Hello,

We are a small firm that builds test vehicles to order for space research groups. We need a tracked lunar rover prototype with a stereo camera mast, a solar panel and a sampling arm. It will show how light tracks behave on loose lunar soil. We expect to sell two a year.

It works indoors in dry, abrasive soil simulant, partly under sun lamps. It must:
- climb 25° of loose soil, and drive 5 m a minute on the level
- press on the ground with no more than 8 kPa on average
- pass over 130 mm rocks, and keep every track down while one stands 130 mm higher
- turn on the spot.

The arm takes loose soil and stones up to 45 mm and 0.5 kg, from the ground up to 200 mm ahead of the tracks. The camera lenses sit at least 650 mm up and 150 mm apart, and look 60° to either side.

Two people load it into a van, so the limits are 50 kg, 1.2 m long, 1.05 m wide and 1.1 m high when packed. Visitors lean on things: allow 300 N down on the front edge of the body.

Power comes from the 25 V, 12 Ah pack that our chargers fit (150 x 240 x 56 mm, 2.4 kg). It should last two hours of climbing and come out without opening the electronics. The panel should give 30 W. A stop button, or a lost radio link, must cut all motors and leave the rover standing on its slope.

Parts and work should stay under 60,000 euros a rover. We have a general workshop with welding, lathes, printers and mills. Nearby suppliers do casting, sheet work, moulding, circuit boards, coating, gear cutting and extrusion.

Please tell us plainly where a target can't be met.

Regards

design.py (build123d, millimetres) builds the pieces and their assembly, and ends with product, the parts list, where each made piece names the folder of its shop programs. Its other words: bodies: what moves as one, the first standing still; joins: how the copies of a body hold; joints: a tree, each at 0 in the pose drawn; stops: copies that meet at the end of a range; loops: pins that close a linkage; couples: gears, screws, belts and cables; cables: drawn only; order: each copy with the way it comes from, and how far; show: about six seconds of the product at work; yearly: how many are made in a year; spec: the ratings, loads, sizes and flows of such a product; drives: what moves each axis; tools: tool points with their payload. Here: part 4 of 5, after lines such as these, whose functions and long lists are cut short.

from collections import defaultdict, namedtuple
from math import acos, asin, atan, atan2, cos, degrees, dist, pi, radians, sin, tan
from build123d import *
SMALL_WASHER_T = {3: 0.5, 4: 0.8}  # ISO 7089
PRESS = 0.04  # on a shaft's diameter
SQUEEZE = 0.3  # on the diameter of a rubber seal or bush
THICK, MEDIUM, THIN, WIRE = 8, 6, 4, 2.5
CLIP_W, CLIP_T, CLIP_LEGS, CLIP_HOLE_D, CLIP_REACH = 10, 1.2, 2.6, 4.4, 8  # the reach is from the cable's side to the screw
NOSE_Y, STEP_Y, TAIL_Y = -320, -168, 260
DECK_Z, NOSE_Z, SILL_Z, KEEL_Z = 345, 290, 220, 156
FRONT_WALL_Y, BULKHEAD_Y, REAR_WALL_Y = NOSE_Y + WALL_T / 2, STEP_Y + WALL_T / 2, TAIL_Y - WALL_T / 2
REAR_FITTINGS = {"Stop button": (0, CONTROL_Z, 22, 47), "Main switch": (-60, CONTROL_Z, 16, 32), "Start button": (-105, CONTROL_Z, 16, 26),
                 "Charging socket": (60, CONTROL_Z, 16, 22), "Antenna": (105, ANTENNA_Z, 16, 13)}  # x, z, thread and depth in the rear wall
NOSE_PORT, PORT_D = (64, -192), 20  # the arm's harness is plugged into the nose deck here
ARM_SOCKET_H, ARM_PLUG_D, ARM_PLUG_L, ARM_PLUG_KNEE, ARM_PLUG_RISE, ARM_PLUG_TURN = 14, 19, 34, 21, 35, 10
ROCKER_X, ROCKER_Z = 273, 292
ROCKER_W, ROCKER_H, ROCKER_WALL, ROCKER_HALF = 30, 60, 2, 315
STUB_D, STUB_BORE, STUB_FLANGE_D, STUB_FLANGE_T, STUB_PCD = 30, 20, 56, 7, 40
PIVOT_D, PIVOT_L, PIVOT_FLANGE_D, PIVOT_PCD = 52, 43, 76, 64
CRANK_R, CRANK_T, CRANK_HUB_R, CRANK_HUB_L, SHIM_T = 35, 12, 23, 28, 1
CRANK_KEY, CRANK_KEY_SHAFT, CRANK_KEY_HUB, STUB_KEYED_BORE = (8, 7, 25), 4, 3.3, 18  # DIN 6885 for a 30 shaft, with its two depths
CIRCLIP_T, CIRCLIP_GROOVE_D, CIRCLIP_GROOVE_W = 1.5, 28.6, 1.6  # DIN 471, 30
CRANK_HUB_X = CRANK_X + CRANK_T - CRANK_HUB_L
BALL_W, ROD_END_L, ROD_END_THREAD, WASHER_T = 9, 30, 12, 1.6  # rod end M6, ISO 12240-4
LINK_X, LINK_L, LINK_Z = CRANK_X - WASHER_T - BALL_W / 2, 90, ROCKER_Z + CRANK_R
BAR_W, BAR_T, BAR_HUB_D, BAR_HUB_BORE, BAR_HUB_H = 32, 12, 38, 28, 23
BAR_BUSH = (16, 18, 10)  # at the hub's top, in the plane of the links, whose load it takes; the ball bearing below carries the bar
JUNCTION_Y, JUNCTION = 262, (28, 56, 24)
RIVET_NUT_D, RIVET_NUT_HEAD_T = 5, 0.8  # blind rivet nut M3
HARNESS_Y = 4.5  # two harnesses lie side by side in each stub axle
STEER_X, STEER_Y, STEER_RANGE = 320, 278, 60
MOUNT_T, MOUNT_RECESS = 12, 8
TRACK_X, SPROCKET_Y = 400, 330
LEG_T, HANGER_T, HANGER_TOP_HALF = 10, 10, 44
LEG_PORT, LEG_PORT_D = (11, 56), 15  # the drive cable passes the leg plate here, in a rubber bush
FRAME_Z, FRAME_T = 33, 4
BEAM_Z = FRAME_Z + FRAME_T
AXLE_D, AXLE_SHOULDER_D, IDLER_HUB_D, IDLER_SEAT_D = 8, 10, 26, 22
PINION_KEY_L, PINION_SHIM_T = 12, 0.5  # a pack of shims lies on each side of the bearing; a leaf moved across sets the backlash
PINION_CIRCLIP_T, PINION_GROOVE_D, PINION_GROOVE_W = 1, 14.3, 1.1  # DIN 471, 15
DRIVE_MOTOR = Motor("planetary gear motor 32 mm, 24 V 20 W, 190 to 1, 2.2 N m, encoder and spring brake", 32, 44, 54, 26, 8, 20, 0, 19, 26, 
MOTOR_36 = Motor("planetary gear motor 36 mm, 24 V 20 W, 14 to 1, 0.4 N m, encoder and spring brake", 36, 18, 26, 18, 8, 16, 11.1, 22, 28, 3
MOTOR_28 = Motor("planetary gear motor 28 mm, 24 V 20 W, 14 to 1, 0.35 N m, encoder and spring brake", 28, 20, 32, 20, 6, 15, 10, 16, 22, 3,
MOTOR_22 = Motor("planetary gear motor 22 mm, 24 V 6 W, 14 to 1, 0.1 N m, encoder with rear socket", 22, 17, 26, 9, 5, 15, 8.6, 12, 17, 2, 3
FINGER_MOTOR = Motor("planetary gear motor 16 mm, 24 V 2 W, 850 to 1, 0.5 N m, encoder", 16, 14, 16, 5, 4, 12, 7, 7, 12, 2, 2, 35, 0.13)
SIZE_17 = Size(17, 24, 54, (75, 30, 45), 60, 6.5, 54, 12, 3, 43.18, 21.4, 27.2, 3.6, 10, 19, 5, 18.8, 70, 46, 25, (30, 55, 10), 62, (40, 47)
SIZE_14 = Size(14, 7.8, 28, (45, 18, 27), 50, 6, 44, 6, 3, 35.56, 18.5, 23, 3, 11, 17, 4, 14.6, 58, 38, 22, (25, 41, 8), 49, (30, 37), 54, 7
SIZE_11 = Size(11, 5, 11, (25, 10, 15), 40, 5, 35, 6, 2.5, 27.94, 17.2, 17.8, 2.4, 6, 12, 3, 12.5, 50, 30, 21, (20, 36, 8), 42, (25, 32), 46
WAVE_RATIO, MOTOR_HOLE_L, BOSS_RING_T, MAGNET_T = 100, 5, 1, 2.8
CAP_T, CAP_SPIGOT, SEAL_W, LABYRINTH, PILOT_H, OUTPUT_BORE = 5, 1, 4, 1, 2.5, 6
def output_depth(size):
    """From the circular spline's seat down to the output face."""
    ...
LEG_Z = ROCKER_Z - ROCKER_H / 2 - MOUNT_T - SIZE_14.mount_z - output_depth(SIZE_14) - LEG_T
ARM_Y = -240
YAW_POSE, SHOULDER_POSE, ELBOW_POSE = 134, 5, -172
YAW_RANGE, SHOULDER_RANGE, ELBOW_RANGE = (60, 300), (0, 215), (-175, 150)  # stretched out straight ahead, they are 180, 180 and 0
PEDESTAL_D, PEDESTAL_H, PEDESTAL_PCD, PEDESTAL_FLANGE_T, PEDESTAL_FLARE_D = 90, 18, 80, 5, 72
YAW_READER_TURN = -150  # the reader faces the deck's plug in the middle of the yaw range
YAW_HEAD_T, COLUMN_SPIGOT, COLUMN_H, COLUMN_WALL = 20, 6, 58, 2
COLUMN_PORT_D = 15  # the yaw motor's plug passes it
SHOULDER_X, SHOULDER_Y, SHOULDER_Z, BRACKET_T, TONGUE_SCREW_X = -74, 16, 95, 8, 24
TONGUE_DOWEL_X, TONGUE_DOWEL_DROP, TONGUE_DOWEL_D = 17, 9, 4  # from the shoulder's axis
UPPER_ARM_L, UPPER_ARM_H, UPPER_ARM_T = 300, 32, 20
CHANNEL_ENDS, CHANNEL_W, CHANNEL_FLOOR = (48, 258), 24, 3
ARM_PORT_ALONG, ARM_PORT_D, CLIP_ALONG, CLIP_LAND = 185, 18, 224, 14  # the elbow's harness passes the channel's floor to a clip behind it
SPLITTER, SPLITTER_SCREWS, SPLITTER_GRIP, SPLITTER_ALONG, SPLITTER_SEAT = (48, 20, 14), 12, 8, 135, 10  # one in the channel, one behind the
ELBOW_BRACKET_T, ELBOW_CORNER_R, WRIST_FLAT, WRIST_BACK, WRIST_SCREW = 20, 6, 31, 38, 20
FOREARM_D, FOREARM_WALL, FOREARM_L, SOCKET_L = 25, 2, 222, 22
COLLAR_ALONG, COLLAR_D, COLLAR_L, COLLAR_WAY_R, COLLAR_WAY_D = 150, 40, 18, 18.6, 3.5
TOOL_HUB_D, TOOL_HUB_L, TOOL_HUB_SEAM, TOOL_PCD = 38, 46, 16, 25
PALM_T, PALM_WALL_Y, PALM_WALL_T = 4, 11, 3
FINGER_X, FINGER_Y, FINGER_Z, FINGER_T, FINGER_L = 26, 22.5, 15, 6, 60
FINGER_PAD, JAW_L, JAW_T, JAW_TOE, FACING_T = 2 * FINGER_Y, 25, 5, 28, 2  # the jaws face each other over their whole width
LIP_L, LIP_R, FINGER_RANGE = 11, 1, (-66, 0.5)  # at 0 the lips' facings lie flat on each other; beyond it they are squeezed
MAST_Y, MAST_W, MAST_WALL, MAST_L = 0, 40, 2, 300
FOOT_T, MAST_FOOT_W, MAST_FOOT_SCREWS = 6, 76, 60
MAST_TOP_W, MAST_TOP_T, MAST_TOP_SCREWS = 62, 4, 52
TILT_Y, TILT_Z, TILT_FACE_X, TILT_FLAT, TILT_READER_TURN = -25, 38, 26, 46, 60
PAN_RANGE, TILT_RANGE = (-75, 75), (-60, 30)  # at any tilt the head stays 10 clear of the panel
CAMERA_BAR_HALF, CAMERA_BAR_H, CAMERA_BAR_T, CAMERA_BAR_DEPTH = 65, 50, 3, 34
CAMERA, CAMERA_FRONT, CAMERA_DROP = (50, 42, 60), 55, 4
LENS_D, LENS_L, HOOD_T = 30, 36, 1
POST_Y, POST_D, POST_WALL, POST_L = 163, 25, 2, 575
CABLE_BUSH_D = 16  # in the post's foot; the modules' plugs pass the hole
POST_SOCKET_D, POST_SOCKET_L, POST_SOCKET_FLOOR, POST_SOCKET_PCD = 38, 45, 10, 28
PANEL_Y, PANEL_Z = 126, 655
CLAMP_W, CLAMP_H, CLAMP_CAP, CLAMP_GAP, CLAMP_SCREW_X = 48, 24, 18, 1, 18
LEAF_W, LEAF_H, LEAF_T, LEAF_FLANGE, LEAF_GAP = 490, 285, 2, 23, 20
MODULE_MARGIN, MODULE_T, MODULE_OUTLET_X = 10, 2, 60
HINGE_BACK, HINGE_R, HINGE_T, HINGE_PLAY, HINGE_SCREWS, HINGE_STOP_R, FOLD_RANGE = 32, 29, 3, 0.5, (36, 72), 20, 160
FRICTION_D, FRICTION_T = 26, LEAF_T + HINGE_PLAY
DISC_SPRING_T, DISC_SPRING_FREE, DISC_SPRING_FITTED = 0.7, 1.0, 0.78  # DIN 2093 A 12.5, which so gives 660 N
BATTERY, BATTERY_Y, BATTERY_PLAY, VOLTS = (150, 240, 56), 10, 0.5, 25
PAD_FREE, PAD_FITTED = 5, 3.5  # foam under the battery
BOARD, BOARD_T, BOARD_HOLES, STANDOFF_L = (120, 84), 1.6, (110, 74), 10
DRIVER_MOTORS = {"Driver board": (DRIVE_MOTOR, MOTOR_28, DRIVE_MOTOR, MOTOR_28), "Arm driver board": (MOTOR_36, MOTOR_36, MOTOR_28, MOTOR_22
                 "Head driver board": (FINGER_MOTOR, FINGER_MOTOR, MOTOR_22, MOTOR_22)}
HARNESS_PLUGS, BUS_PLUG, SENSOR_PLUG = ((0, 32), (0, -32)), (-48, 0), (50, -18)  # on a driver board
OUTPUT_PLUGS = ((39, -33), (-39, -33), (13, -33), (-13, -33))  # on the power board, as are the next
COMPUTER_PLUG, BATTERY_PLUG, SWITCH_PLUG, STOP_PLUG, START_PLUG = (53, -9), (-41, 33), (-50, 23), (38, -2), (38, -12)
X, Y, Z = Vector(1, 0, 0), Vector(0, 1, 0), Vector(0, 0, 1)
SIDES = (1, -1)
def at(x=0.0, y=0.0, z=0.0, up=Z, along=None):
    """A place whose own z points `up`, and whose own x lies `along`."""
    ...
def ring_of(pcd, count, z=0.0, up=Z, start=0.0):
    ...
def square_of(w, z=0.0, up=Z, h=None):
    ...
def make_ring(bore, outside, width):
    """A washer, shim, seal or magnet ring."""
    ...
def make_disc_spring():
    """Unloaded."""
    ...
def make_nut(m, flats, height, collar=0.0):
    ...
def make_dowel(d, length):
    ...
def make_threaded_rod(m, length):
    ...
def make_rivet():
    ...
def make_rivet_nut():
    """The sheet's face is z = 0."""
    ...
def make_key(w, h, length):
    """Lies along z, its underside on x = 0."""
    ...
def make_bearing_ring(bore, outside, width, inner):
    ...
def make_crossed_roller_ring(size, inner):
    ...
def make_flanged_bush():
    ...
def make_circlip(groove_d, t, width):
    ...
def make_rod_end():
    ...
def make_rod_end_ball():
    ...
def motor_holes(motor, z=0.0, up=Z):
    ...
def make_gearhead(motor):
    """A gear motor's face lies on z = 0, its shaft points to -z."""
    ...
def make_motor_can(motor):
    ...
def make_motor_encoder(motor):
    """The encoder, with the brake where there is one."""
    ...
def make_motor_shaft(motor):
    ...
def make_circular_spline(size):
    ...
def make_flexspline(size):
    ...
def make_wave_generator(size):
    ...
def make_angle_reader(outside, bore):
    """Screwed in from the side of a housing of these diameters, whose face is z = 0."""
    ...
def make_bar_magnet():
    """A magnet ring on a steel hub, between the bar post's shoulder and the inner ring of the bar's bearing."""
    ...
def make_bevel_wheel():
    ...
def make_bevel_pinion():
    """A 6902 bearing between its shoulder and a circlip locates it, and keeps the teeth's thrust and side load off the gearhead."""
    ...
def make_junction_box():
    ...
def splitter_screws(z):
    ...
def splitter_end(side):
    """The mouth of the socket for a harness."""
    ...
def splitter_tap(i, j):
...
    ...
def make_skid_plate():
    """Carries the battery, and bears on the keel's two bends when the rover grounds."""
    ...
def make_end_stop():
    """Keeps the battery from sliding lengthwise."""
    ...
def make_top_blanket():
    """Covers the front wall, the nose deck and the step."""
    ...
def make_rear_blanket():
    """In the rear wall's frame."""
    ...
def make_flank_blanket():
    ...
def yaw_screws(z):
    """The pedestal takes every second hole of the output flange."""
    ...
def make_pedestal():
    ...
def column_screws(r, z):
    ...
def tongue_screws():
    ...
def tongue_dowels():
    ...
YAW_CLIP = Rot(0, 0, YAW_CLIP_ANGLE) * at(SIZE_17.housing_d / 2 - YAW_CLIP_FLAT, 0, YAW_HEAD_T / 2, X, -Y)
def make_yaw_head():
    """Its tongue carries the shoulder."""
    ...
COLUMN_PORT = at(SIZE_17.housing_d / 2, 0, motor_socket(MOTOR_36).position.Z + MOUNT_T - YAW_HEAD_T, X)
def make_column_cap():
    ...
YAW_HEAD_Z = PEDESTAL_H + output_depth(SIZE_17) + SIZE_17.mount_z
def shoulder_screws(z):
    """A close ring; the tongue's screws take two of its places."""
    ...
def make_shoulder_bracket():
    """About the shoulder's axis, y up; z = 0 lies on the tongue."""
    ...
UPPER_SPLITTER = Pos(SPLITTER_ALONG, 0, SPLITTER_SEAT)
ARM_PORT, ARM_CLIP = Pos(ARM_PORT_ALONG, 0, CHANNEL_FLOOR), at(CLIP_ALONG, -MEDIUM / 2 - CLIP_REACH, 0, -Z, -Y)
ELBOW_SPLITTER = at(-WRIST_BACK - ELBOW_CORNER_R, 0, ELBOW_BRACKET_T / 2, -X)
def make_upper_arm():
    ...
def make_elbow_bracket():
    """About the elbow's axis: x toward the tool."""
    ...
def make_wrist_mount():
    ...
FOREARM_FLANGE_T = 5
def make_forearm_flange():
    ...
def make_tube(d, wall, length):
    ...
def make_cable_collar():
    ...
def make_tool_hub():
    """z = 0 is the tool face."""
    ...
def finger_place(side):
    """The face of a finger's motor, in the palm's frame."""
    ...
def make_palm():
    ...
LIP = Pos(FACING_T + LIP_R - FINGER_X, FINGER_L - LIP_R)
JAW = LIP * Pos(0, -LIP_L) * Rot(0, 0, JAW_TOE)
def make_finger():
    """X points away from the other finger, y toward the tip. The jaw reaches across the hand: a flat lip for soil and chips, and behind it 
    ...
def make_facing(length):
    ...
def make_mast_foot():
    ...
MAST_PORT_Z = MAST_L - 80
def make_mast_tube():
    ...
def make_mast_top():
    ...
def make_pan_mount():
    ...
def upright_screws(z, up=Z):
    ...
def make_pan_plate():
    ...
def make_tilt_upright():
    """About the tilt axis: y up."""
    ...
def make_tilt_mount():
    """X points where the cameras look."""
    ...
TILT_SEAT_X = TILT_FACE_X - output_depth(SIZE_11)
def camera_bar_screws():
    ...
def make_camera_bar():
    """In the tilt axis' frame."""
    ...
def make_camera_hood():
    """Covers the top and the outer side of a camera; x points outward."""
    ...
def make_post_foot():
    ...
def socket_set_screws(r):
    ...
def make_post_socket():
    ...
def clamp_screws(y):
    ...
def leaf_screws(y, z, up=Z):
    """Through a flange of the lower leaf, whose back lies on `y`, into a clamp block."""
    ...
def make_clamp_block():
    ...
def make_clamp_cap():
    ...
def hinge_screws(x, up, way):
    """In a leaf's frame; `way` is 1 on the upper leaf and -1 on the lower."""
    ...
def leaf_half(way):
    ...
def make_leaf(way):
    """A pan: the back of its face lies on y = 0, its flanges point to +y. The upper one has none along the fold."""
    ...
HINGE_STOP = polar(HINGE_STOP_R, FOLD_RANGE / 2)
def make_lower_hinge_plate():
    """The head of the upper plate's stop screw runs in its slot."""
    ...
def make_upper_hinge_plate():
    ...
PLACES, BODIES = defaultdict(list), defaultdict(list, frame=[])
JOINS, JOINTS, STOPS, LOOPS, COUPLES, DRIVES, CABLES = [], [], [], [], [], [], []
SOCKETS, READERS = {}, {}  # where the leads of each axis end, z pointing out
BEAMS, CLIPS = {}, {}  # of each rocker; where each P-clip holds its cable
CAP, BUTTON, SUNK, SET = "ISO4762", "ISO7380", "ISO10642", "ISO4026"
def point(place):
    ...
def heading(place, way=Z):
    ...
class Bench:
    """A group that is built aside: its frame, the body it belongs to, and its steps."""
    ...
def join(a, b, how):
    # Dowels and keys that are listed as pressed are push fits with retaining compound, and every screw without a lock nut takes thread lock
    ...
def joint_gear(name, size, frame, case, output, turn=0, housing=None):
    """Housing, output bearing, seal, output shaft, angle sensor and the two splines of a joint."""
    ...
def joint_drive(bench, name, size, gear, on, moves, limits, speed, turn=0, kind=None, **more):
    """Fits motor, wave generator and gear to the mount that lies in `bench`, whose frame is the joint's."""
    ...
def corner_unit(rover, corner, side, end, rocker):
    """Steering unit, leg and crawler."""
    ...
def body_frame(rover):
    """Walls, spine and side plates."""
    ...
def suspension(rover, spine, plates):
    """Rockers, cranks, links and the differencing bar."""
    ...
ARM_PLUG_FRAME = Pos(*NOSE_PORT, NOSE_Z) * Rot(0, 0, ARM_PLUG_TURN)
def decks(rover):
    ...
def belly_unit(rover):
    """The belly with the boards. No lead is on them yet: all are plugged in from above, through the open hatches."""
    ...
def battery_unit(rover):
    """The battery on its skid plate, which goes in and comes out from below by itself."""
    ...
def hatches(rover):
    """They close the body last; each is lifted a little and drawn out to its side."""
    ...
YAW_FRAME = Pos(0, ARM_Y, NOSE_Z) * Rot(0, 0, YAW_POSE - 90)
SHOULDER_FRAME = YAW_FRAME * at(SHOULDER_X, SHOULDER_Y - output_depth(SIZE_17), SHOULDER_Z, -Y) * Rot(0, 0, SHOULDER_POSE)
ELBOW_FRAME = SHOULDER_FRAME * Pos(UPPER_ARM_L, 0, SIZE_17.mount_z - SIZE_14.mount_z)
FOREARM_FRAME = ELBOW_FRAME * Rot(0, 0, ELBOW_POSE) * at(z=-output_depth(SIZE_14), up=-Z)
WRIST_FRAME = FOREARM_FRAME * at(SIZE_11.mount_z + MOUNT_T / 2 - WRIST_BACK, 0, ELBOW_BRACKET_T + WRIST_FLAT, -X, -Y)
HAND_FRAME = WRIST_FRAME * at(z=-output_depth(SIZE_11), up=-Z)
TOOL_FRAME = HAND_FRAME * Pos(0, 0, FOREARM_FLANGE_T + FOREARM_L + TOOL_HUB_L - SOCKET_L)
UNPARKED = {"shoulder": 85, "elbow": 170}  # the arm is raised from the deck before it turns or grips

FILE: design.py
def hand_unit(wrist):
    """Forearm tube and gripper."""
    hand = Bench("wrist", HAND_FRAME, "hand", wrist.steps)
    flange = hand.put("Forearm flange")
    hand.screws(CAP, 3, 10, output_screws(SIZE_11, FOREARM_FLANGE_T))
    tube = hand.put("Forearm tube", Pos(0, 0, FOREARM_FLANGE_T))
    join(tube, flange, "glue")
    hand.put("Cable collar", Pos(0, 0, COLLAR_ALONG), travel=100)
    hand.screws(SET, 3, 6, [at(FOREARM_D / 2 + 6, 0, COLLAR_ALONG + COLLAR_L / 2, X)])
    tool = Bench("wrist", TOOL_FRAME, "hand", wrist.steps)
    join(tool.put("Tool hub"), tube, "glue")
    tool.put("Palm")
    tool.screws(CAP, 3, 10, ring_of(TOOL_PCD, 4, PALM_T, start=45))
    for side, finger in ((1, "first finger"), (-1, "second finger")):
        seat = tool.moved(finger_place(side))
        case, shaft = seat.gear_motor(finger, "Finger motor", FINGER_MOTOR, Location(), finger)
        seat.screws(CAP, 2, 6, motor_holes(FINGER_MOTOR, -PALM_WALL_T, -Z))
        claw = seat.moved(Pos(0, 0, PALM_WALL_Y - FINGER_Y), finger)
        jaw = Bench(finger, claw.frame, finger)
        lever = jaw.put("Finger")
        for piece, face, length in (("Jaw facing", JAW, JAW_L), ("Lip facing", LIP, LIP_L)):
            join(jaw.put(piece, face * at(-LIP_R, -length / 2, FINGER_PAD / 2, -X)), lever, "glue")
        claw.take(jaw, -Z)
        claw.screws(SET, 3, 4, [at(FINGER_MOTOR.shaft / 2 + 3.49, 0, FINGER_T / 2, X)])
        claw.hinge(finger, "hand", finger, range=list(FINGER_RANGE), after=UNPARKED)
        DRIVES.append({"joint": finger, "by": [case, shaft], "rated": 0.5, "peak": 0.8, "speed": 30, "brake": False})


def splitter(bench, place):
    bench.put("Splitter", place)
    bench.screws(CAP, 3, 14, [place * hole for hole in splitter_screws(SPLITTER_GRIP)])


def arm_unit(rover):
    from_pose = lambda limits, pose: [limit - pose for limit in limits]
    yaw = Bench("column", YAW_FRAME * Pos(0, 0, PEDESTAL_H + output_depth(SIZE_17)), "column")
    yaw.put("Yaw head", Pos(0, 0, SIZE_17.mount_z))
    gear = joint_gear("arm yaw", SIZE_17, yaw.frame * Rot(0, 0, YAW_READER_TURN), "column", "frame", 90 - YAW_POSE - YAW_READER_TURN)
    joint_drive(yaw, "arm yaw", SIZE_17, gear, "frame", "column", from_pose(YAW_RANGE, YAW_POSE), 15, after=UNPARKED)
    head = yaw.moved(Pos(0, 0, SIZE_17.mount_z + YAW_HEAD_T))
    cap = head.put("Column cap", travel=80)
    head.screws(BUTTON, 3, 8, column_screws(SIZE_17.housing_d / 2, COLUMN_SPIGOT / 2))
    base = Bench("column", Pos(0, ARM_Y, NOSE_Z), "frame", yaw.steps)
    base.put("Pedestal", way=-Z)
    base.screws(CAP, 4, 16, yaw_screws(PEDESTAL_H - 9))
    rover.take(yaw, Z)
    rover.screws(CAP, 4, 16, pedestal_screws(NOSE_Z + PEDESTAL_FLANGE_T))
    tongue = rover.moved(YAW_FRAME * Pos(0, 0, YAW_HEAD_Z), "column")
    join(tongue.put("Column grommet", Pos(0, 0, YAW_HEAD_T) * COLUMN_PORT), cap, "snap")
    tongue.p_clip("yaw", THIN, YAW_CLIP, 3, 10)

    upper = Bench("arm", SHOULDER_FRAME, "upper arm")
    link = upper.put("Upper arm", Pos(0, 0, SIZE_17.mount_z))
    channel = upper.moved(Pos(0, 0, SIZE_17.mount_z))
    join(channel.put("Arm grommet", ARM_PORT), link, "snap")
    channel.p_clip("elbow", MEDIUM, ARM_CLIP, 4, 10)
    splitter(channel, UPPER_SPLITTER)
    joint_drive(upper, "shoulder", SIZE_17, joint_gear("shoulder", SIZE_17, SHOULDER_FRAME, "upper arm", "column", -SHOULDER_POSE), "column", "upper arm", from_pose(SHOULDER_RANGE, SHOULDER_POSE), 15)
    elbow = Bench("arm", ELBOW_FRAME, "upper arm", upper.steps)
    joint_drive(elbow, "elbow", SIZE_14, joint_gear("elbow", SIZE_14, ELBOW_FRAME * Rot(0, 0, 180), "upper arm", "forearm", ELBOW_POSE + 180), "upper arm", "forearm", from_pose(ELBOW_RANGE, ELBOW_POSE), 15, 180)
    bracket = Bench("arm", SHOULDER_FRAME * Rot(0, 0, -SHOULDER_POSE) * Pos(0, 0, -output_depth(SIZE_17) - BRACKET_T), "column", upper.steps)
    disc = bracket.put("Shoulder bracket", way=-Z)
    bracket.screws(CAP, 4, 10, shoulder_screws(4.2))
    fore = Bench("arm", FOREARM_FRAME, "forearm", upper.steps)
    fore.put("Elbow bracket")
    fore.screws(CAP, 4, 20, output_screws(SIZE_14, ELBOW_BRACKET_T - 6))
    splitter(fore, ELBOW_SPLITTER)
    rover.take(upper, Z, 100)
    for dowel in tongue.put_all("Dowel 4x18", [hole * Pos(0, 0, -18) for hole in tongue_dowels()], travel=22):
        join(dowel, disc, "press")
    tongue.screws(CAP, 5, 12, [screw * Pos(0, 0, -5) for screw in tongue_screws()])

    wrist = Bench("wrist", WRIST_FRAME, "forearm")
    wrist.put("Wrist mount", Pos(0, 0, SIZE_11.mount_z))
    joint_drive(wrist, "wrist", SIZE_11, joint_gear("wrist", SIZE_11, WRIST_FRAME, "forearm", "hand"), "forearm", "hand", (-90, 90), 30, after=UNPARKED)
    hand_unit(wrist)
    rover.take(wrist, Z, 130)
    rover.moved(FOREARM_FRAME, "forearm").screws(CAP, 4, 30, [at(-WRIST_BACK, side * WRIST_SCREW, 0, -Z) for side in SIDES])


MAST_TOP_Z = DECK_Z + FOOT_T + MAST_L + MAST_TOP_T
PAN_FRAME = at(0, MAST_Y, MAST_TOP_Z + MOUNT_T + SIZE_11.mount_z, -Z)
HEAD_FRAME = Pos(0, MAST_Y, MAST_TOP_Z + MOUNT_T + SIZE_11.mount_z + output_depth(SIZE_11))
TILT_FRAME = HEAD_FRAME * Pos(0, TILT_Y, TILT_Z)


def mast_unit(rover):
    mast = Bench("mast", Pos(0, MAST_Y, DECK_Z), "frame")
    foot = mast.put("Mast foot")
    tube = mast.put("Mast tube", Pos(0, 0, FOOT_T))
    join(tube, foot, "weld")  # TIG fillet welds
    join(mast.put("Mast top", Pos(0, 0, FOOT_T + MAST_L)), tube, "weld")
    join(mast.put("Mast grommet", at(0, MAST_W / 2, FOOT_T + MAST_PORT_Z, Y)), tube, "snap")
    join(mast.put("Mast bush", at(up=-Z)), foot, "press")
    rover.take(mast, Z)
    pan = Bench("pan", PAN_FRAME, "frame")
    pan.put("Pan mount", Pos(0, 0, SIZE_11.mount_z))
    joint_drive(pan, "pan", SIZE_11, joint_gear("pan", SIZE_11, PAN_FRAME, "frame", "yoke", housing="Pan housing"), "frame", "yoke", PAN_RANGE, 30)
    rover.take(pan, Z, 80)
    rover.screws(CAP, 3, 12, [Pos(0, MAST_Y) * hole for hole in square_of(MAST_TOP_SCREWS, MAST_TOP_Z - MAST_TOP_T, -Z)])
    yoke = Bench("yoke", HEAD_FRAME, "yoke")
    yoke.put("Pan plate")
    yoke.put("Tilt upright", at(TILT_FACE_X, TILT_Y, TILT_Z, X), Z)
    yoke.screws(CAP, 4, 16, upright_screws(0, -Z))
    rover.take(yoke, Z)
    rover.moved(HEAD_FRAME, "yoke").screws(BUTTON, 3, 12, output_screws(SIZE_11, BRACKET_T))
    tilt = Bench("tilt", TILT_FRAME * at(TILT_SEAT_X, 0, 0, -X, -Y), "head")
    tilt.put("Tilt mount", Pos(0, 0, SIZE_11.mount_z))
    joint_drive(tilt, "tilt", SIZE_11, joint_gear("tilt", SIZE_11, tilt.frame * Rot(0, 0, TILT_READER_TURN), "head", "yoke", -TILT_READER_TURN), "yoke", "head", TILT_RANGE, 30)
    head = rover.moved(TILT_FRAME, "head")
    head.take(tilt, -X)
    head.screws(CAP, 3, 12, [at(TILT_FACE_X + BRACKET_T, up=X) * hole for hole in output_screws(SIZE_11, 0)], "yoke")
    cameras = Bench("cameras", TILT_FRAME, "head")
    cameras.put("Camera bar")
    for side in SIDES:
        camera = cameras.moved(Pos(side * (CAMERA_BAR_HALF + CAMERA[0] / 2), 0, 0))
        middle = CAMERA[1] / 2 - CAMERA_FRONT
        camera.step([camera.lay("Camera", Location()), camera.lay("Lens", at(0, -CAMERA_FRONT, -2 * CAMERA_DROP, -Y)), camera.lay("Camera plug", at(0, middle, -CAMERA[2] / 2 - CAMERA_DROP, -Z))], side * X)
        camera.put("Camera hood", at(0, middle, 0, along=side * X))
        camera.screws(BUTTON, 3, 6, camera_screws(side * (CAMERA[0] / 2 + HOOD_T), side * X))
        cameras.screws(BUTTON, 3, 8, camera_screws(side * (CAMERA_BAR_HALF - CAMERA_BAR_T), -side * X))
    head.take(cameras, -Y)
    head.screws(BUTTON, 4, 10, camera_bar_screws())


POST_TOP_Z = DECK_Z + FOOT_T + POST_SOCKET_FLOOR + POST_L
FOLD_Z = PANEL_Z + LEAF_H + LEAF_GAP / 2
CLAMP_Z = (PANEL_Z, PANEL_Z + LEAF_H - LEAF_T)  # under the lower leaf's two flanges


def panel_post(rover):
    post = Bench("post", Pos(0, POST_Y, DECK_Z), "frame")
    plate = post.put("Post foot")
    foot = post.moved(Pos(0, 0, FOOT_T))
    foot.put("Post socket")
    post.screws(SUNK, 4, 12, ring_of(POST_SOCKET_PCD, 4, 0, -Z))
    join(post.put("Foot bush", at(up=-Z)), plate, "press")
    tube = foot.put("Post tube", Pos(0, 0, POST_SOCKET_FLOOR), travel=50)
    foot.screws(SET, 5, 6, socket_set_screws(POST_D / 2 + 6))
    join(post.put("Top bush", Pos(0, 0, POST_TOP_Z - DECK_Z)), tube, "press")
    rover.take(post, Z)
    rover.screws(CAP, 5, 16, foot_screws(DECK_Z + FOOT_T))
    return tube


def panel_leaf(name, way, body):
    """A leaf with its solar module and its two hinge plates: outside the lower one's flanges, inside the upper one's."""
    leaf = Bench(name.lower() + " leaf", Pos(0, PANEL_Y, FOLD_Z + way * (LEAF_GAP + LEAF_H) / 2), body)
    sheet = leaf.put(name + " leaf")
    join(leaf.put("Solar module", at(0, -LEAF_T, 0, -Y)), sheet, "glue")
    outer = leaf_half(way) + HINGE_T * (way < 0)
    middle = outer - HINGE_T / 2 - LEAF_T * (way > 0)
    leaf.plates = []
    for side in SIDES:
        leaf.plates.append(leaf.put(name + " hinge plate", at(side * middle - HINGE_T / 2, HINGE_BACK, -way * (LEAF_GAP + LEAF_H) / 2, X), Y))
        leaf.screws(BUTTON, 4, 12, hinge_screws(side * outer, side * X, way))
        leaf.put_all("Lock nut M4", hinge_screws(side * (outer - HINGE_T - LEAF_T), -side * X, way), travel=8)
    return leaf


def panel_unit(rover):
    tube = panel_post(rover)
    lower, upper = panel_leaf("Lower", -1, "frame"), panel_leaf("Upper", 1, "upper leaf")
    for z in CLAMP_Z:
        clamp = Bench(lower.name, Pos(0, POST_Y, z), "frame", lower.steps)
        join(clamp.put("Clamp block", way=Y), tube, "clamp")
        clamp.screws(BUTTON, 4, 10, leaf_screws(PANEL_Y - POST_Y, LEAF_T))
    rover.take(lower, -Y, 20)
    for z in CLAMP_Z:
        clamp = rover.moved(Pos(0, POST_Y, z))
        join(clamp.put("Clamp cap", way=Y), tube, "clamp")
        clamp.screws(CAP, 5, 25, clamp_screws(CLAMP_CAP))
    fold = rover.moved(Pos(0, PANEL_Y + HINGE_BACK, FOLD_Z))
    washers = fold.put_all("Friction washer", [at(side * LEAF_W / 2, up=-side * X) for side in SIDES])
    rover.take(upper, Z)
    for side, plate in zip(SIDES, lower.plates):
        outer, inner = at(side * (LEAF_W / 2 + HINGE_T), up=side * X), at(side * (LEAF_W / 2 - FRICTION_T - HINGE_T), up=-side * X)
        fold.put("Large washer M6", outer)
        fold.put("Disc spring", outer * Pos(0, 0, WASHER_T))
        fold.screws(CAP, 6, 20, [outer * Pos(0, 0, WASHER_T + DISC_SPRING_FITTED)])
        fold.put("Washer M6", inner)
        fold.put("Lock nut M6", inner * Pos(0, 0, WASHER_T))
        stop, = fold.screws(CAP, 5, 10, [at(side * (LEAF_W / 2 - FRICTION_T), *HINGE_STOP, side * X)], "upper leaf")
        fold.put("Lock nut M5", Pos(0, *HINGE_STOP) * inner, body="upper leaf")
        STOPS.extend({"joint": "panel fold", "at": angle, "between": [stop, plate]} for angle in (0, FOLD_RANGE))
    fold.hinge("panel fold", "frame", "upper leaf", at(up=-X), range=[0, FOLD_RANGE], holds_by=[washers[0], upper.plates[0]])


ROVER = Bench("rover", Location(), "frame")
CORNERS = (("front left", 1, -1, "left rocker"), ("rear left", 1, 1, "left rocker"), ("front right", -1, -1, "right rocker"), ("rear right", -1, 1, "right rocker"))
suspension(ROVER, *body_frame(ROVER))
decks(ROVER)
for corner_data in CORNERS:
    corner_unit(ROVER, *corner_data)
mast_unit(ROVER)
panel_unit(ROVER)
arm_unit(ROVER)
belly_unit(ROVER)
battery_unit(ROVER)
hatches(ROVER)


# ================================================================ cables, with a loop of slack at each joint
def cable(d, *stations, finish="black rubber"):
    CABLES.append({"d": d, "finish": finish, "through": [[body, point(place), heading(place)] for body, place in stations]})


def via(body, spot, way, frame=Location()):
    return body, frame * Location(Plane(spot, z_dir=way))


def out_of(body, socket, x=0.0, y=0.0):
    return via(body, (x, y, 0), Z, socket)


def into(body, socket, x=0.0, y=0.0):
    return via(body, (x, y, 0), -Z, socket)


def through_clip(body, name, way):
    """Into a P-clip and out of it, on a course more or less along `way`."""
    onward = Z if Vector(heading(CLIPS[name])).dot(way) > 0 else -Z
    return [via(body, onward * reach, onward, CLIPS[name]) for reach in (-CLIP_W / 2, CLIP_W / 2)]


def plug(board, spot):
    """A keyed header on a board; the right-hand drivers are turned half round."""
    return board * Pos(*spot, BOARD_T)


def off_board(board, spot, x=0.0):
    """A lead rises from its header."""
    return out_of("frame", plug(board, spot), x), via("frame", (x, 0, 10), Z, plug(board, spot))


def onto_board(board, spot, x=0.0):
    return via("frame", (x, 0, 10), -Z, plug(board, spot)), into("frame", plug(board, spot), x)


def behind(fitting):
    """The terminals of a fitting on the rear wall."""
    x, z, _, depth = REAR_FITTINGS[fitting]
    return at(x, TAIL_Y - depth, z, -Y)


def computer_socket(x, side):
    """On the computer's front (-1) or rear (1) edge."""
    return PLACES["Computer"][0] * at(x, side * 30, 10, side * Y)


DRIVER_PLACES = [place for piece in DRIVER_MOTORS for place in PLACES[piece]]


def supply_cables():
    """The battery's leads lie in loops, so that it can be lowered before they are unplugged."""
    power, inside = PLACES["Power board"][0], lambda spot, way: via("frame", spot, way)
    terminal = lambda x: at(x, BATTERY_Y + BATTERY[1] / 2 + 8, KEEL_Z + PAD_FITTED + BATTERY[2] / 2, Y)
    cable(MEDIUM, out_of("frame", terminal(-45)), inside((-78, 232, 180), -X), inside((-113, 185, 232), (0, -0.4, 1)), inside((-113, 148, 268), -Y), *onto_board(power, BATTERY_PLUG))
    cable(THIN, *off_board(power, SWITCH_PLUG), inside((-122, 150, 284), Y), into("frame", behind("Main switch")))
    cable(THIN, *off_board(power, STOP_PLUG), inside((-30, 150, 280), (0.1, 1, 0)), into("frame", behind("Stop button")))
    cable(WIRE, *off_board(power, START_PLUG), inside((-66, 130, 292), (-0.5, 1, 0)), into("frame", behind("Start button")))
    cable(THIN, out_of("frame", behind("Charging socket")), inside((70, 180, 250), -Z), inside((90, 225, 205), (0, 0.5, -1)), inside((70, 215, 175), (-0.7, -1, 0)), into("frame", terminal(45)))
    cable(WIRE, out_of("frame", behind("Antenna")), into("frame", computer_socket(33, 1)))
    cable(THIN, *off_board(power, COMPUTER_PLUG), inside((-2, 70, 262), (1, -1, 0)), inside((22, 42, 246), (1, 0, -0.3)), into("frame", computer_socket(-33, -1)))
    cable(WIRE, out_of("differencing bar", READERS["differencing bar"]), inside((40, 30, 316), (1, -0.4, 0)), *onto_board(DRIVER_PLACES[0], SENSOR_PLUG))
    for driver, spot, rise, aside in zip(DRIVER_PLACES, OUTPUT_PLUGS, (36, 36, 36, 48), (-4, 4, 0, 8)):
        start, end = plug(power, spot).position, plug(driver, BUS_PLUG).position
        cable(MEDIUM, *off_board(power, spot), inside((start + end) / 2 + (aside, 0, rise), end - start), *onto_board(driver, BUS_PLUG))
    panel = Pos(0, PANEL_Y, FOLD_Z)
    for side, body in ((-1, "frame"), (1, "upper leaf")):
        outlet = at(MODULE_OUTLET_X, PANEL_Y - LEAF_T + 10, FOLD_Z + side * (LEAF_GAP + LEAF_H) / 2, Y)
        to_post = [via(body, (30, HINGE_BACK, 80), (-0.5, 0, -1), panel)] if side > 0 else [via(body, (MODULE_OUTLET_X, HINGE_BACK + 8, -60), Z, panel), via(body, (28, HINGE_BACK + 8, 20), -X, panel)]
        down_post = [inside((-side * 2.2, POST_Y, z), -Z) for z in (POST_TOP_Z + 3, DECK_Z - 20)]
        cable(THIN, out_of(body, outlet), *to_post, *down_post, inside((-side * 22, 205, 240), (0, 1, -1)), inside((-side * 22, 235, 205), -Z), inside((-side * 14, 205, 178), -Y), into("frame", terminal(-side * 10)))


def corner_cables(corner, side, end, rocker):
    flank, leg, name = lambda x, y, z: (side * x, end * y, z), corner + " leg", corner + " steering"
    driver, top = PLACES["Driver board"][side < 0], ROCKER_Z + ROCKER_H / 2 + RIVET_NUT_HEAD_T + JUNCTION[2] / 2
    box_side, box_near, box_far = ROCKER_X + JUNCTION[0] / 2, JUNCTION_Y - JUNCTION[1] / 2, JUNCTION_Y + JUNCTION[1] / 2
    cable(THICK, *off_board(driver, HARNESS_PLUGS[side != end]), via("frame", flank(CRANK_HUB_X - 6, HARNESS_Y, ROCKER_Z), side * X), via(rocker, flank(ROCKER_X + 20, HARNESS_Y, ROCKER_Z), side * X),
          via(rocker, flank(ROCKER_X + 52, 35, ROCKER_Z - 12), flank(0, 1, -0.4)), via(rocker, flank(ROCKER_X + 28, 100, ROCKER_Z - 22), flank(-0.2, 1, 0.1)),
          *through_clip(rocker, corner + " rocker", end * Y), via(rocker, flank(ROCKER_X + 17, 196, ROCKER_Z + 34), flank(-0.5, 1, 0.4)), via(rocker, flank(ROCKER_X, box_near, top), end * Y))
    cable(THIN, via(rocker, flank(box_side, box_near + 8, top), side * X), into(rocker, SOCKETS[name]))
    cable(WIRE, via(rocker, flank(box_side, box_near + 7, top - 8), side * X), via(rocker, flank(STEER_X - 10, box_near - 2, ROCKER_Z - 20), -Z), into(rocker, READERS[name]))
    port = STEER_X + LEG_PORT[0], STEER_Y + LEG_PORT[1]
    crawler, track = corner + " crawler", lambda x, y, inward: (-side * inward, x, y)
    in_loop = lambda body, spot, way: via(body, track(*spot), track(*way), Pos(side * TRACK_X, end * SPROCKET_Y))
    # The drive's lead takes the steering in its loop above the leg plate, and the crawler's pitch in one between its two clips, inside the belt
    cable(THICK, via(rocker, flank(ROCKER_X, box_far, top), end * Y), via(rocker, flank(ROCKER_X + 32, port[1] + 33, top - 22), flank(1, 0.4, -1)),
          *(via(leg, flank(*port, LEG_Z + z), -Z) for z in (LEG_T, 0)), in_loop(leg, (end * (LEG_PORT[1] - HANGER_Y) - 8, LEG_Z - 20, 68), (-1, -1, -0.1)), *through_clip(leg, corner + " hanger", -Y),
          in_loop(leg, (-77, 147, 51), (-0.6, -0.4, -1)), in_loop(leg, (-75, 135, 22), (0.8, -0.4, -1)), in_loop(crawler, (-58, 114, 7), (0.2, -1, -0.3)), in_loop(crawler, (-67, 88, 1), (-1, -0.9, -0.1)),
          *through_clip(crawler, corner + " bar", -Y), in_loop(crawler, (-120, 84, 0), (-1, 0.6, 0)), into(crawler, SOCKETS[corner + " sprocket"]))


def arm_cables():
    """From the drivers to the socket in the nose deck, and from its plug to the column and, by two splitters, along the arm."""
    arm, head = DRIVER_PLACES[2:]
    frame, column = lambda spot, way: via("frame", spot, way), lambda spot, way: via("column", spot, way, YAW_FRAME)
    link, fore = lambda spot, way: via("upper arm", spot, way, SHOULDER_FRAME), lambda spot, way: via("forearm", spot, way, FOREARM_FRAME)
    for board, header, crest, way, aside in ((head, 0, (-20, -135, 275), X, -6), (arm, 0, (58, -110, 275), -Y, 0), (arm, 1, (94, -137, 264), (1, -0.4, -0.1), 6)):
        cable(MEDIUM, *off_board(board, HARNESS_PLUGS[header]), frame(crest, way), frame((NOSE_PORT[0] + 7 * aside, BULKHEAD_Y - 4, 250), (-aside / 2, -4, -0.5)), frame((NOSE_PORT[0] + aside, NOSE_PORT[1], NOSE_Z - 12), Z))
    tip, (upper, lower) = ARM_PLUG_FRAME * ARM_PLUG_BARREL * Pos(0, 0, ARM_PLUG_L), PLACES["Splitter"]
    deck = lambda spot, way: via("frame", spot, way, Pos(0, 0, NOSE_Z))
    # The yaw leads lie low, under the shoulder's sweep: 305 to the motor lead's clip and 260 to the reader
    cable(THIN, out_of("frame", tip, -5, 2.5), deck((154, -200, 50), (1, -1, -0.8)), deck((135, -247, 7), (-1, -0.2, -0.3)), deck((62, -236, 13), (-1, 0.5, 0.5)),
          *through_clip("column", "yaw", Z), column((55, 0, 122), (-0.2, 0, 1)), *(into("column", SOCKETS["arm yaw"] * Pos(0, 0, z)) for z in (16, 0)))
    cable(WIRE, out_of("frame", tip, -5, -2.5), deck((155, -207, 48), (0.8, -1, -0.6)), deck((140, -268, 23), (-1, -0.5, 0)), into("column", READERS["arm yaw"]))
    cable(THICK, out_of("frame", tip, 3), frame((140, -215, NOSE_Z + 48), (0.2, -1, -0.3)), frame((105, -278, NOSE_Z + 16), (-1, -0.5, -0.2)), column((-30, -76, 30), (-1, 0, 0.3)),
          link((-44, -8, 46), Y), link((5, 42, 42), X), link((62, 8, 29), (1, -0.5, -0.4)), into("upper arm", upper * splitter_end(-1)))
    cable(THIN, out_of("upper arm", upper * splitter_tap(-1, -1)), link((85, -3, 66), -X), into("upper arm", SOCKETS["shoulder"]))
    cable(WIRE, out_of("upper arm", upper * splitter_tap(-1, 1)), link((100, 20, 44), (-1, 0.7, -0.3)), link((36, 52, 0), (-0.8, 0.3, -1)), into("upper arm", READERS["shoulder"]))
    cable(THIN, out_of("upper arm", upper * splitter_tap(1, 1)), link((190, 3, 68), (1, 0, 0.3)), into("upper arm", SOCKETS["elbow"]))
    cable(WIRE, out_of("upper arm", upper * splitter_tap(1, -1)), link((172, -16, 42), (1, -0.4, -0.1)), link((UPPER_ARM_L - 34, -44, 4), (0.8, -0.3, -1)), into("upper arm", READERS["elbow"]))
    # The elbow's harness hangs free for 265 from its clip, which lies in the middle of the socket's swing; the ends of the range take 215
    cable(MEDIUM, out_of("upper arm", upper * splitter_end(1)), *(link((ARM_PORT_ALONG + x, 0, z), (0.7, 0, -1)) for x, z in ((-5.5, 12.5), (-1, 6))), link((ARM_PORT_ALONG + 16, 0, -3), X),
          *through_clip("upper arm", "elbow", Z), link((UPPER_ARM_L - 28, 23, 4), (1, 0.7, 0.7)), link((UPPER_ARM_L + 45, 50, 39), (1, 0.6, -0.4)), link((UPPER_ARM_L + 60, 71, -22), (-0.5, -0.2, -1)),
          into("forearm", lower * splitter_end(1)))
    cable(THIN, out_of("forearm", lower * splitter_tap(1, -1)), fore((-120, 12, 30), (-0.3, -0.2, 1)), into("forearm", SOCKETS["wrist"]))
    cable(WIRE, out_of("forearm", lower * splitter_tap(-1, -1)), fore((-72, -26, 40), (0.3, -0.3, 1)), fore((-35, -14, 92), (1, 0.5, 0.2)), into("forearm", READERS["wrist"]))
    for side, finger in ((1, "first finger"), (-1, "second finger")):
        cable(WIRE, out_of("forearm", lower * splitter_tap(side, 1)), fore((-72, side * 34, 10), (0, side, 0.5)), fore((-20, side * 40, 34), (1, 0, 0.2)), via("hand", (12, -38 * side, COLLAR_ALONG - 70), Z, HAND_FRAME),
              *(via("hand", (0, -side * COLLAR_WAY_R, COLLAR_ALONG + z), Z, HAND_FRAME) for z in (0, COLLAR_L)), via("hand", (side * 48, -side * 8, -10), Z, TOOL_FRAME), into("hand", SOCKETS[finger]))


def head_cables():
    """The four leads of pan and tilt are branches of one harness."""
    driver, port = DRIVER_PLACES[3], DECK_Z + FOOT_T + MAST_PORT_Z
    mast, head = lambda spot, way: via("frame", spot, way, Pos(0, MAST_Y, port)), lambda spot, way: via("head", spot, way, TILT_FRAME)
    up_mast = lambda x, y, z: [mast((x, y, DECK_Z - 20 - port), Z), mast((x, y, z - 18), Z), mast((x, MAST_W / 2, z), Y)]
    off_driver = lambda x: [*off_board(driver, HARNESS_PLUGS[1], x), via("frame", (x - 12, -22, 60), (-1, -1.5, 0.7), plug(driver, HARNESS_PLUGS[1]))]
    cable(THIN, *off_driver(-8), mast((1.5, -5.5, DECK_Z - 20 - port), Z), mast((1.5, -5.5, -20), Z), into("frame", SOCKETS["pan"]))
    cable(WIRE, *off_driver(-3), *up_mast(4, -2, 4), mast((24, 36, 45), (0.4, 0, 1)), mast((34, -28, 108), (-0.4, -1, 0.4)), into("frame", READERS["pan"]))
    cable(THIN, *off_driver(2), *up_mast(-1, -1.5, 3), mast((-22, 52, 30), (-0.6, 0, 1)), via("yoke", (-70, 62, -62), (-0.6, -0.3, 1), TILT_FRAME), head((-108, 20, -8), (-0.1, -1, 0.4)), into("head", SOCKETS["tilt"]))
    cable(WIRE, *off_driver(7), *up_mast(-4.5, 0, 4), mast((-10, 44, 36), (-0.1, 0.2, 1)), via("yoke", (-24, 84, -40), Z, TILT_FRAME), head((-8, 56, 20), (0.5, -1, 0.4)), into("head", READERS["tilt"]))
    for side, camera_plug in zip(SIDES, PLACES["Camera plug"]):
        cable(THIN, out_of("frame", computer_socket(-8 + 8 * side, -1)), mast((40 + 4 * side, 22 - 4 * side, 280 - port), (-1, -0.4, 0.8)), *up_mast(side * 3, 4, -3), mast((side * 30, 42, 20), (side, 0, 1)),
              head((side * 72, 5, -100), (side * 0.5, -1, 0)), into("head", camera_plug * Pos(0, 0, 24)), finish="white plastic")


supply_cables()
for corner_data in CORNERS:
    corner_cables(*corner_data)
arm_cables()
head_cables()


def copies(piece, shape):
    return [place * shape for place in PLACES[piece]]


if __name__ == "__main__":
    assembly = Compound(children=[
        *copies("Bulkhead", make_bulkhead()),  # Bulkhead
        *copies("Arm seat", make_arm_seat()),  # Arm seat
        *copies("Spine", make_spine()),  # Spine
        *copies("Front wall", make_front_wall()),  # Front wall
        *copies("Rear wall", make_rear_wall()),  # Rear wall
        *copies("Left side plate", make_side_plate(1)),  # Left side plate
        *copies("Flank blanket", make_flank_blanket()),  # Flank blanket
        *copies("Right side plate", make_side_plate(-1)),  # Right side plate
        *copies("Rear blanket", make_rear_blanket()),  # Rear blanket
        *copies("Differencing bar", make_differencing_bar()),  # Differencing bar
        *copies("Bar bush", make_ring(BAR_BUSH[0] + 0.04, BAR_BUSH[1] + PRESS, BAR_BUSH[2])),  # Bar bush
        *copies("Bar post", make_bar_post()),  # Bar post
        *copies("Bearing 16101 inner ring", make_bearing_ring(*BEARING_16101, inner=True)),  # Bearing 16101 inner ring
        *copies("Bearing 16101 outer ring", make_bearing_ring(*BEARING_16101, inner=False)),  # Bearing 16101 outer ring
        *copies("Bar magnet", make_bar_magnet()),  # Bar magnet
        *copies("Bar reader", make_angle_reader(BAR_HUB_D, BAR_HUB_BORE)),  # Bar reader
        *copies("Thick washer M6", make_ring(6.4, 17, 3)),  # Thick washer M6
        *copies("Pivot housing", make_pivot_housing()),  # Pivot housing
        *copies("Pivot sleeve", make_ring(STUB_D + 0.1, 33.5, PIVOT_L - 3 * BEARING_6806[2])),  # Pivot sleeve
        *copies("Bearing 6806 inner ring", make_bearing_ring(*BEARING_6806, inner=True)),  # Bearing 6806 inner ring
        *copies("Bearing 6806 outer ring", make_bearing_ring(*BEARING_6806, inner=False)),  # Bearing 6806 outer ring
        *copies("Dowel 12x24", make_dowel(12, 24)),  # Dowel 12x24
        *copies("Stub axle", make_stub_axle()),  # Stub axle
        *copies("Shim ring", make_ring(STUB_D + 0.1, 33.5, SHIM_T)),  # Shim ring
        *copies("Key 8x7x25", make_key(*CRANK_KEY)),  # Key 8x7x25
        *copies("Crank", make_crank()),  # Crank
        *copies("Circlip 30", make_circlip(CIRCLIP_GROOVE_D, CIRCLIP_T, 3.5)),  # Circlip 30
        *copies("Rocker", make_rocker()),  # Rocker
        *copies("Rocker hub", make_rocker_hub()),  # Rocker hub
        *copies("Harness grommet", make_harness_grommet()),  # Harness grommet
        *copies("Link rod", make_threaded_rod(6, LINK_L - 2 * (ROD_END_L - ROD_END_THREAD))),  # Link rod

        *copies("Thin nut M6", make_nut(6, 10, 3)),  # Thin nut M6
        *copies("Rod end", make_rod_end()),  # Rod end
        *copies("Rod end ball", make_rod_end_ball()),  # Rod end ball
        *copies("Washer M6", make_ring(6.4, 12, WASHER_T)),  # Washer M6
        *copies("Deck", make_deck()),  # Deck
        *copies("Nose deck", make_nose_deck()),  # Nose deck
        *copies("Arm socket", make_arm_socket()),  # Arm socket
        *copies("Arm plug", make_arm_plug()),  # Arm plug
        *copies("Panel nut M20", make_nut(20, 24, 5)),  # Panel nut M20
        *copies("Top blanket", make_top_blanket()),  # Top blanket
        *copies("Stop button", make_panel_control("Stop button", 29.5, 30, 39)),  # Stop button
        *copies("Panel nut M22", make_ring(22, 29, 6)),  # Panel nut M22
        *copies("Main switch", make_panel_control("Main switch", 19, 14, 14)),  # Main switch
        *copies("Start button", make_panel_control("Start button", 19, 14, 10)),  # Start button
        *copies("Antenna", make_antenna()),  # Antenna
        *copies("Panel nut M16", make_nut(16, 19, 3)),  # Panel nut M16
        *copies("Charging socket", make_panel_control("Charging socket", 19, 18, 12)),  # Charging socket
        *copies("Steering mount", make_steering_mount()),  # Steering mount
        *copies("Housing 14", make_joint_housing(SIZE_14)),  # Housing 14
        *copies("Crossed roller bearing 14 inner ring", make_crossed_roller_ring(SIZE_14, inner=True)),  # Crossed roller bearing 14 inner ring
        *copies("Crossed roller bearing 14 outer ring", make_crossed_roller_ring(SIZE_14, inner=False)),  # Crossed roller bearing 14 outer ring
        *copies("Bearing cap 14", make_bearing_cap(SIZE_14)),  # Bearing cap 14
        *copies("Lip seal 14", make_ring(SIZE_14.seal[0] - SQUEEZE, SIZE_14.seal[1] + SQUEEZE, SEAL_W)),  # Lip seal 14
        *copies("Output shaft 14", make_output_shaft(SIZE_14)),  # Output shaft 14
        *copies("Clamp disc 14", make_clamp_disc(SIZE_14)),  # Clamp disc 14
        *copies("Magnet ring 14", make_ring(SIZE_14.seal[0], SIZE_14.cup_bore - 2, MAGNET_T)),  # Magnet ring 14
        *copies("Flexspline 14", make_flexspline(SIZE_14)),  # Flexspline 14
        *copies("Boss ring 14", make_boss_ring(SIZE_14)),  # Boss ring 14
        *copies("Circular spline 14", make_circular_spline(SIZE_14)),  # Circular spline 14
        *copies("Angle reader 14", make_angle_reader(SIZE_14.housing_d, SIZE_14.cup_bore)),  # Angle reader 14
        *copies("Steering motor gearhead", make_gearhead(MOTOR_28)),  # Steering motor gearhead
        *copies("Steering motor can", make_motor_can(MOTOR_28)),  # Steering motor can
        *copies("Steering motor encoder", make_motor_encoder(MOTOR_28)),  # Steering motor encoder
        *copies("Steering motor shaft", make_motor_shaft(MOTOR_28)),  # Steering motor shaft
        *copies("Wave generator 14", make_wave_generator(SIZE_14)),  # Wave generator 14
        *copies("Washer M3", make_ring(3.2, 7, SMALL_WASHER_T[3])),  # Washer M3
        *copies("Leg plate", make_leg_plate()),  # Leg plate
        *copies("Leg bush", make_cable_bush(LEG_PORT_D, THICK, LEG_PORT_D + 4)),  # Leg bush
        *copies("Nut bar", make_nut_bar()),  # Nut bar
        *copies("Gear case", make_gear_case()),  # Gear case
        *copies("Sprocket shaft", make_sprocket_shaft()),  # Sprocket shaft
        *copies("Key 4x4x10", make_key(4, 4, 10)),  # Key 4x4x10
        *copies("Bevel wheel", make_bevel_wheel()),  # Bevel wheel
        *copies("Case cover", make_case_cover()),  # Case cover
        *copies("Bearing 6001 inner ring", make_bearing_ring(*BEARING_6001, inner=True)),  # Bearing 6001 inner ring
        *copies("Bearing 6001 outer ring", make_bearing_ring(*BEARING_6001, inner=False)),  # Bearing 6001 outer ring
        *copies("Motor flange", make_motor_flange()),  # Motor flange
        *copies("Drive motor gearhead", make_gearhead(DRIVE_MOTOR)),  # Drive motor gearhead
        *copies("Drive motor can", make_motor_can(DRIVE_MOTOR)),  # Drive motor can
        *copies("Drive motor encoder", make_motor_encoder(DRIVE_MOTOR)),  # Drive motor encoder
        *copies("Drive motor shaft", make_motor_shaft(DRIVE_MOTOR)),  # Drive motor shaft
        *copies("Key 2x2x12", make_key(2, 2, PINION_KEY_L)),  # Key 2x2x12
        *copies("Bevel pinion", make_bevel_pinion()),  # Bevel pinion
        *copies("Pinion shim", make_ring(BEARING_6902[0] + 0.1, 21, PINION_SHIM_T)),  # Pinion shim
        *copies("Bearing 6902 inner ring", make_bearing_ring(*BEARING_6902, inner=True)),  # Bearing 6902 inner ring
        *copies("Bearing 6902 outer ring", make_bearing_ring(*BEARING_6902, inner=False)),  # Bearing 6902 outer ring
        *copies("Circlip 15", make_circlip(PINION_GROOVE_D, PINION_CIRCLIP_T, 2.2)),  # Circlip 15
        *copies("Key 3x3x8", make_key(3, 3, 8)),  # Key 3x3x8
        *copies("Sprocket", make_sprocket()),  # Sprocket
        *copies("Large washer M4", make_ring(4.3, 12, 1)),  # Large washer M4
        *copies("Road roller", make_road_roller()),  # Road roller
        *copies("Roller axle", make_roller_axle()),  # Roller axle
        *copies("Bearing 688 inner ring", make_bearing_ring(*BEARING_688, inner=True)),  # Bearing 688 inner ring
        *copies("Bearing 688 outer ring", make_bearing_ring(*BEARING_688, inner=False)),  # Bearing 688 outer ring
        *copies("Spacer ring", make_ring(AXLE_D + 0.1, AXLE_SHOULDER_D, FRAME_Z - WHEEL_HALF)),  # Spacer ring
        *copies("Idler hub", make_idler_hub()),  # Idler hub
        *copies("Idler disc", make_idler_disc()),  # Idler disc
        *copies("Tension axle", make_tension_axle()),  # Tension axle
        *copies("Long spacer ring", make_ring(AXLE_D + 0.1, AXLE_SHOULDER_D, BEAM_Z - WHEEL_HALF)),  # Long spacer ring
        *copies("Side frame", make_side_frame()),  # Side frame
        *copies("Beam", make_beam()),  # Beam
        *copies("Frame spacer", make_frame_spacer()),  # Frame spacer
        *copies("Clip bar", make_clip_bar()),  # Clip bar
        *copies("P-clip 8", make_p_clip(THICK)),  # P-clip 8
        *copies("Case spacer", make_case_spacer()),  # Case spacer
        *copies("Pivot bush", make_flanged_bush()),  # Pivot bush
        *copies("Tension block", make_tension_block()),  # Tension block
        *copies("Belt guide", make_belt_guide()),  # Belt guide
        *copies("Mesh belt", make_mesh_belt()),  # Mesh belt
        *copies("Lug", make_lug()),  # Lug
        *copies("Rivet", make_rivet()),  # Rivet
        *copies("Nut M2", make_nut(2, 4, 1.6)),  # Nut M2
        *copies("Dowel 6x20", make_dowel(6, 20)),  # Dowel 6x20
        *copies("Pivot pin", make_pivot_pin()),  # Pivot pin
        *copies("Hanger", make_hanger()),  # Hanger
        *copies("Large washer M6", make_ring(6.4, 18, WASHER_T)),  # Large washer M6
        *copies("Rivet nut M3", make_rivet_nut()),  # Rivet nut M3
        *copies("Junction box", make_junction_box()),  # Junction box
        *copies("Harness clip", make_p_clip(THICK)),  # Harness clip
        *copies("Mast foot", make_mast_foot()),  # Mast foot
        *copies("Mast tube", make_mast_tube()),  # Mast tube
        *copies("Mast top", make_mast_top()),  # Mast top
        *copies("Mast bush", make_cable_bush(PORT_D, 16, PORT_D + 3)),  # Mast bush
        *copies("Mast grommet", make_grommet(PORT_D, 15, MAST_WALL)),  # Mast grommet
        *copies("Pan mount", make_pan_mount()),  # Pan mount
        *copies("Pan housing", make_joint_housing(SIZE_11)),  # Pan housing
        *copies("Crossed roller bearing 11 inner ring", make_crossed_roller_ring(SIZE_11, inner=True)),  # Crossed roller bearing 11 inner ring
        *copies("Crossed roller bearing 11 outer ring", make_crossed_roller_ring(SIZE_11, inner=False)),  # Crossed roller bearing 11 outer ring
        *copies("Bearing cap 11", make_bearing_cap(SIZE_11)),  # Bearing cap 11
        *copies("Lip seal 11", make_ring(SIZE_11.seal[0] - SQUEEZE, SIZE_11.seal[1] + SQUEEZE, SEAL_W)),  # Lip seal 11
        *copies("Output shaft 11", make_output_shaft(SIZE_11)),  # Output shaft 11
        *copies("Clamp disc 11", make_clamp_disc(SIZE_11)),  # Clamp disc 11
        *copies("Magnet ring 11", make_ring(SIZE_11.seal[0], SIZE_11.cup_bore - 2, MAGNET_T)),  # Magnet ring 11
        *copies("Flexspline 11", make_flexspline(SIZE_11)),  # Flexspline 11
        *copies("Boss ring 11", make_boss_ring(SIZE_11)),  # Boss ring 11
        *copies("Circular spline 11", make_circular_spline(SIZE_11)),  # Circular spline 11
        *copies("Angle reader 11", make_angle_reader(SIZE_11.housing_d, SIZE_11.cup_bore)),  # Angle reader 11
        *copies("Motor 22 gearhead", make_gearhead(MOTOR_22)),  # Motor 22 gearhead
        *copies("Motor 22 can", make_motor_can(MOTOR_22)),  # Motor 22 can
        *copies("Motor 22 encoder", make_motor_encoder(MOTOR_22)),  # Motor 22 encoder
        *copies("Motor 22 shaft", make_motor_shaft(MOTOR_22)),  # Motor 22 shaft
        *copies("Wave generator 11", make_wave_generator(SIZE_11)),  # Wave generator 11
        *copies("Pan plate", make_pan_plate()),  # Pan plate
        *copies("Tilt upright", make_tilt_upright()),  # Tilt upright
        *copies("Tilt mount", make_tilt_mount()),  # Tilt mount
        *copies("Housing 11", make_joint_housing(SIZE_11)),  # Housing 11
        *copies("Camera bar", make_camera_bar()),  # Camera bar
        *copies("Camera", make_camera()),  # Camera
        *copies("Lens", make_lens()),  # Lens
        *copies("Camera plug", make_camera_plug()),  # Camera plug
        *copies("Camera hood", make_camera_hood()),  # Camera hood
        *copies("Post foot", make_post_foot()),  # Post foot
        *copies("Post socket", make_post_socket()),  # Post socket
        *copies("Foot bush", make_cable_bush(CABLE_BUSH_D, 9, CABLE_BUSH_D + 3)),  # Foot bush
        *copies("Post tube", make_tube(POST_D, POST_WALL, POST_L)),  # Post tube
        *copies("Top bush", make_cable_bush(POST_D - 2 * POST_WALL, 12, POST_D)),  # Top bush
        *copies("Lower leaf", make_leaf(-1)),  # Lower leaf
        *copies("Solar module", make_solar_module()),  # Solar module
        *copies("Lower hinge plate", make_lower_hinge_plate()),  # Lower hinge plate
        *copies("Lock nut M4", make_nut(4, 7, 3.2, 1.8)),  # Lock nut M4
        *copies("Upper leaf", make_leaf(1)),  # Upper leaf
        *copies("Upper hinge plate", make_upper_hinge_plate()),  # Upper hinge plate
        *copies("Clamp block", make_clamp_block()),  # Clamp block
        *copies("Clamp cap", make_clamp_cap()),  # Clamp cap
        *copies("Friction washer", make_ring(6.2, FRICTION_D, FRICTION_T)),  # Friction washer
        *copies("Disc spring", make_disc_spring()),  # Disc spring
        *copies("Lock nut M6", make_nut(6, 10, 5.2, 1.8)),  # Lock nut M6
        *copies("Lock nut M5", make_nut(5, 8, 4.7, 1.5)),  # Lock nut M5
        *copies("Yaw head", make_yaw_head()),  # Yaw head
        *copies("Housing 17", make_joint_housing(SIZE_17)),  # Housing 17
        *copies("Crossed roller bearing 17 inner ring", make_crossed_roller_ring(SIZE_17, inner=True)),  # Crossed roller bearing 17 inner ring
        *copies("Crossed roller bearing 17 outer ring", make_crossed_roller_ring(SIZE_17, inner=False)),  # Crossed roller bearing 17 outer ring
        *copies("Bearing cap 17", make_bearing_cap(SIZE_17)),  # Bearing cap 17
        *copies("Lip seal 17", make_ring(SIZE_17.seal[0] - SQUEEZE, SIZE_17.seal[1] + SQUEEZE, SEAL_W)),  # Lip seal 17
        *copies("Output shaft 17", make_output_shaft(SIZE_17)),  # Output shaft 17
        *copies("Clamp disc 17", make_clamp_disc(SIZE_17)),  # Clamp disc 17
        *copies("Magnet ring 17", make_ring(SIZE_17.seal[0], SIZE_17.cup_bore - 2, MAGNET_T)),  # Magnet ring 17
        *copies("Flexspline 17", make_flexspline(SIZE_17)),  # Flexspline 17
        *copies("Boss ring 17", make_boss_ring(SIZE_17)),  # Boss ring 17
        *copies("Circular spline 17", make_circular_spline(SIZE_17)),  # Circular spline 17
        *copies("Angle reader 17", make_angle_reader(SIZE_17.housing_d, SIZE_17.cup_bore)),  # Angle reader 17
        *copies("Motor 36 gearhead", make_gearhead(MOTOR_36)),  # Motor 36 gearhead
        *copies("Motor 36 can", make_motor_can(MOTOR_36)),  # Motor 36 can
        *copies("Motor 36 encoder", make_motor_encoder(MOTOR_36)),  # Motor 36 encoder
        *copies("Motor 36 shaft", make_motor_shaft(MOTOR_36)),  # Motor 36 shaft
        *copies("Wave generator 17", make_wave_generator(SIZE_17)),  # Wave generator 17
        *copies("Washer M4", make_ring(4.3, 9, SMALL_WASHER_T[4])),  # Washer M4
        *copies("Column cap", make_column_cap()),  # Column cap
        *copies("Column grommet", make_grommet(COLUMN_PORT_D, 5, COLUMN_WALL + 2)),  # Column grommet
        *copies("P-clip 4", make_p_clip(THIN)),  # P-clip 4
        *copies("Pedestal", make_pedestal()),  # Pedestal
        *copies("Upper arm", make_upper_arm()),  # Upper arm
        *copies("Arm grommet", make_grommet(ARM_PORT_D, 14, CHANNEL_FLOOR)),  # Arm grommet
        *copies("P-clip 6", make_p_clip(MEDIUM)),  # P-clip 6
        *copies("Splitter", make_splitter()),  # Splitter
        *copies("Motor 28 gearhead", make_gearhead(MOTOR_28)),  # Motor 28 gearhead
        *copies("Motor 28 can", make_motor_can(MOTOR_28)),  # Motor 28 can
        *copies("Motor 28 encoder", make_motor_encoder(MOTOR_28)),  # Motor 28 encoder
        *copies("Motor 28 shaft", make_motor_shaft(MOTOR_28)),  # Motor 28 shaft
        *copies("Shoulder bracket", make_shoulder_bracket()),  # Shoulder bracket
        *copies("Dowel 4x18", make_dowel(TONGUE_DOWEL_D, 18)),  # Dowel 4x18
        *copies("Elbow bracket", make_elbow_bracket()),  # Elbow bracket
        *copies("Wrist mount", make_wrist_mount()),  # Wrist mount
        *copies("Forearm flange", make_forearm_flange()),  # Forearm flange
        *copies("Forearm tube", make_tube(FOREARM_D, FOREARM_WALL, FOREARM_L)),  # Forearm tube
        *copies("Cable collar", make_cable_collar()),  # Cable collar
        *copies("Tool hub", make_tool_hub()),  # Tool hub
        *copies("Palm", make_palm()),  # Palm
        *copies("Finger motor gearhead", make_gearhead(FINGER_MOTOR)),  # Finger motor gearhead
        *copies("Finger motor can", make_motor_can(FINGER_MOTOR)),  # Finger motor can
        *copies("Finger motor encoder", make_motor_encoder(FINGER_MOTOR)),  # Finger motor encoder
        *copies("Finger motor shaft", make_motor_shaft(FINGER_MOTOR)),  # Finger motor shaft
        *copies("Finger", make_finger()),  # Finger
        *copies("Jaw facing", make_facing(JAW_L)),  # Jaw facing
        *copies("Lip facing", make_facing(LIP_L)),  # Lip facing
        *copies("Belly", make_belly()),  # Belly
        *copies("Skid plate", make_skid_plate()),  # Skid plate
        *copies("End stop", make_end_stop()),  # End stop
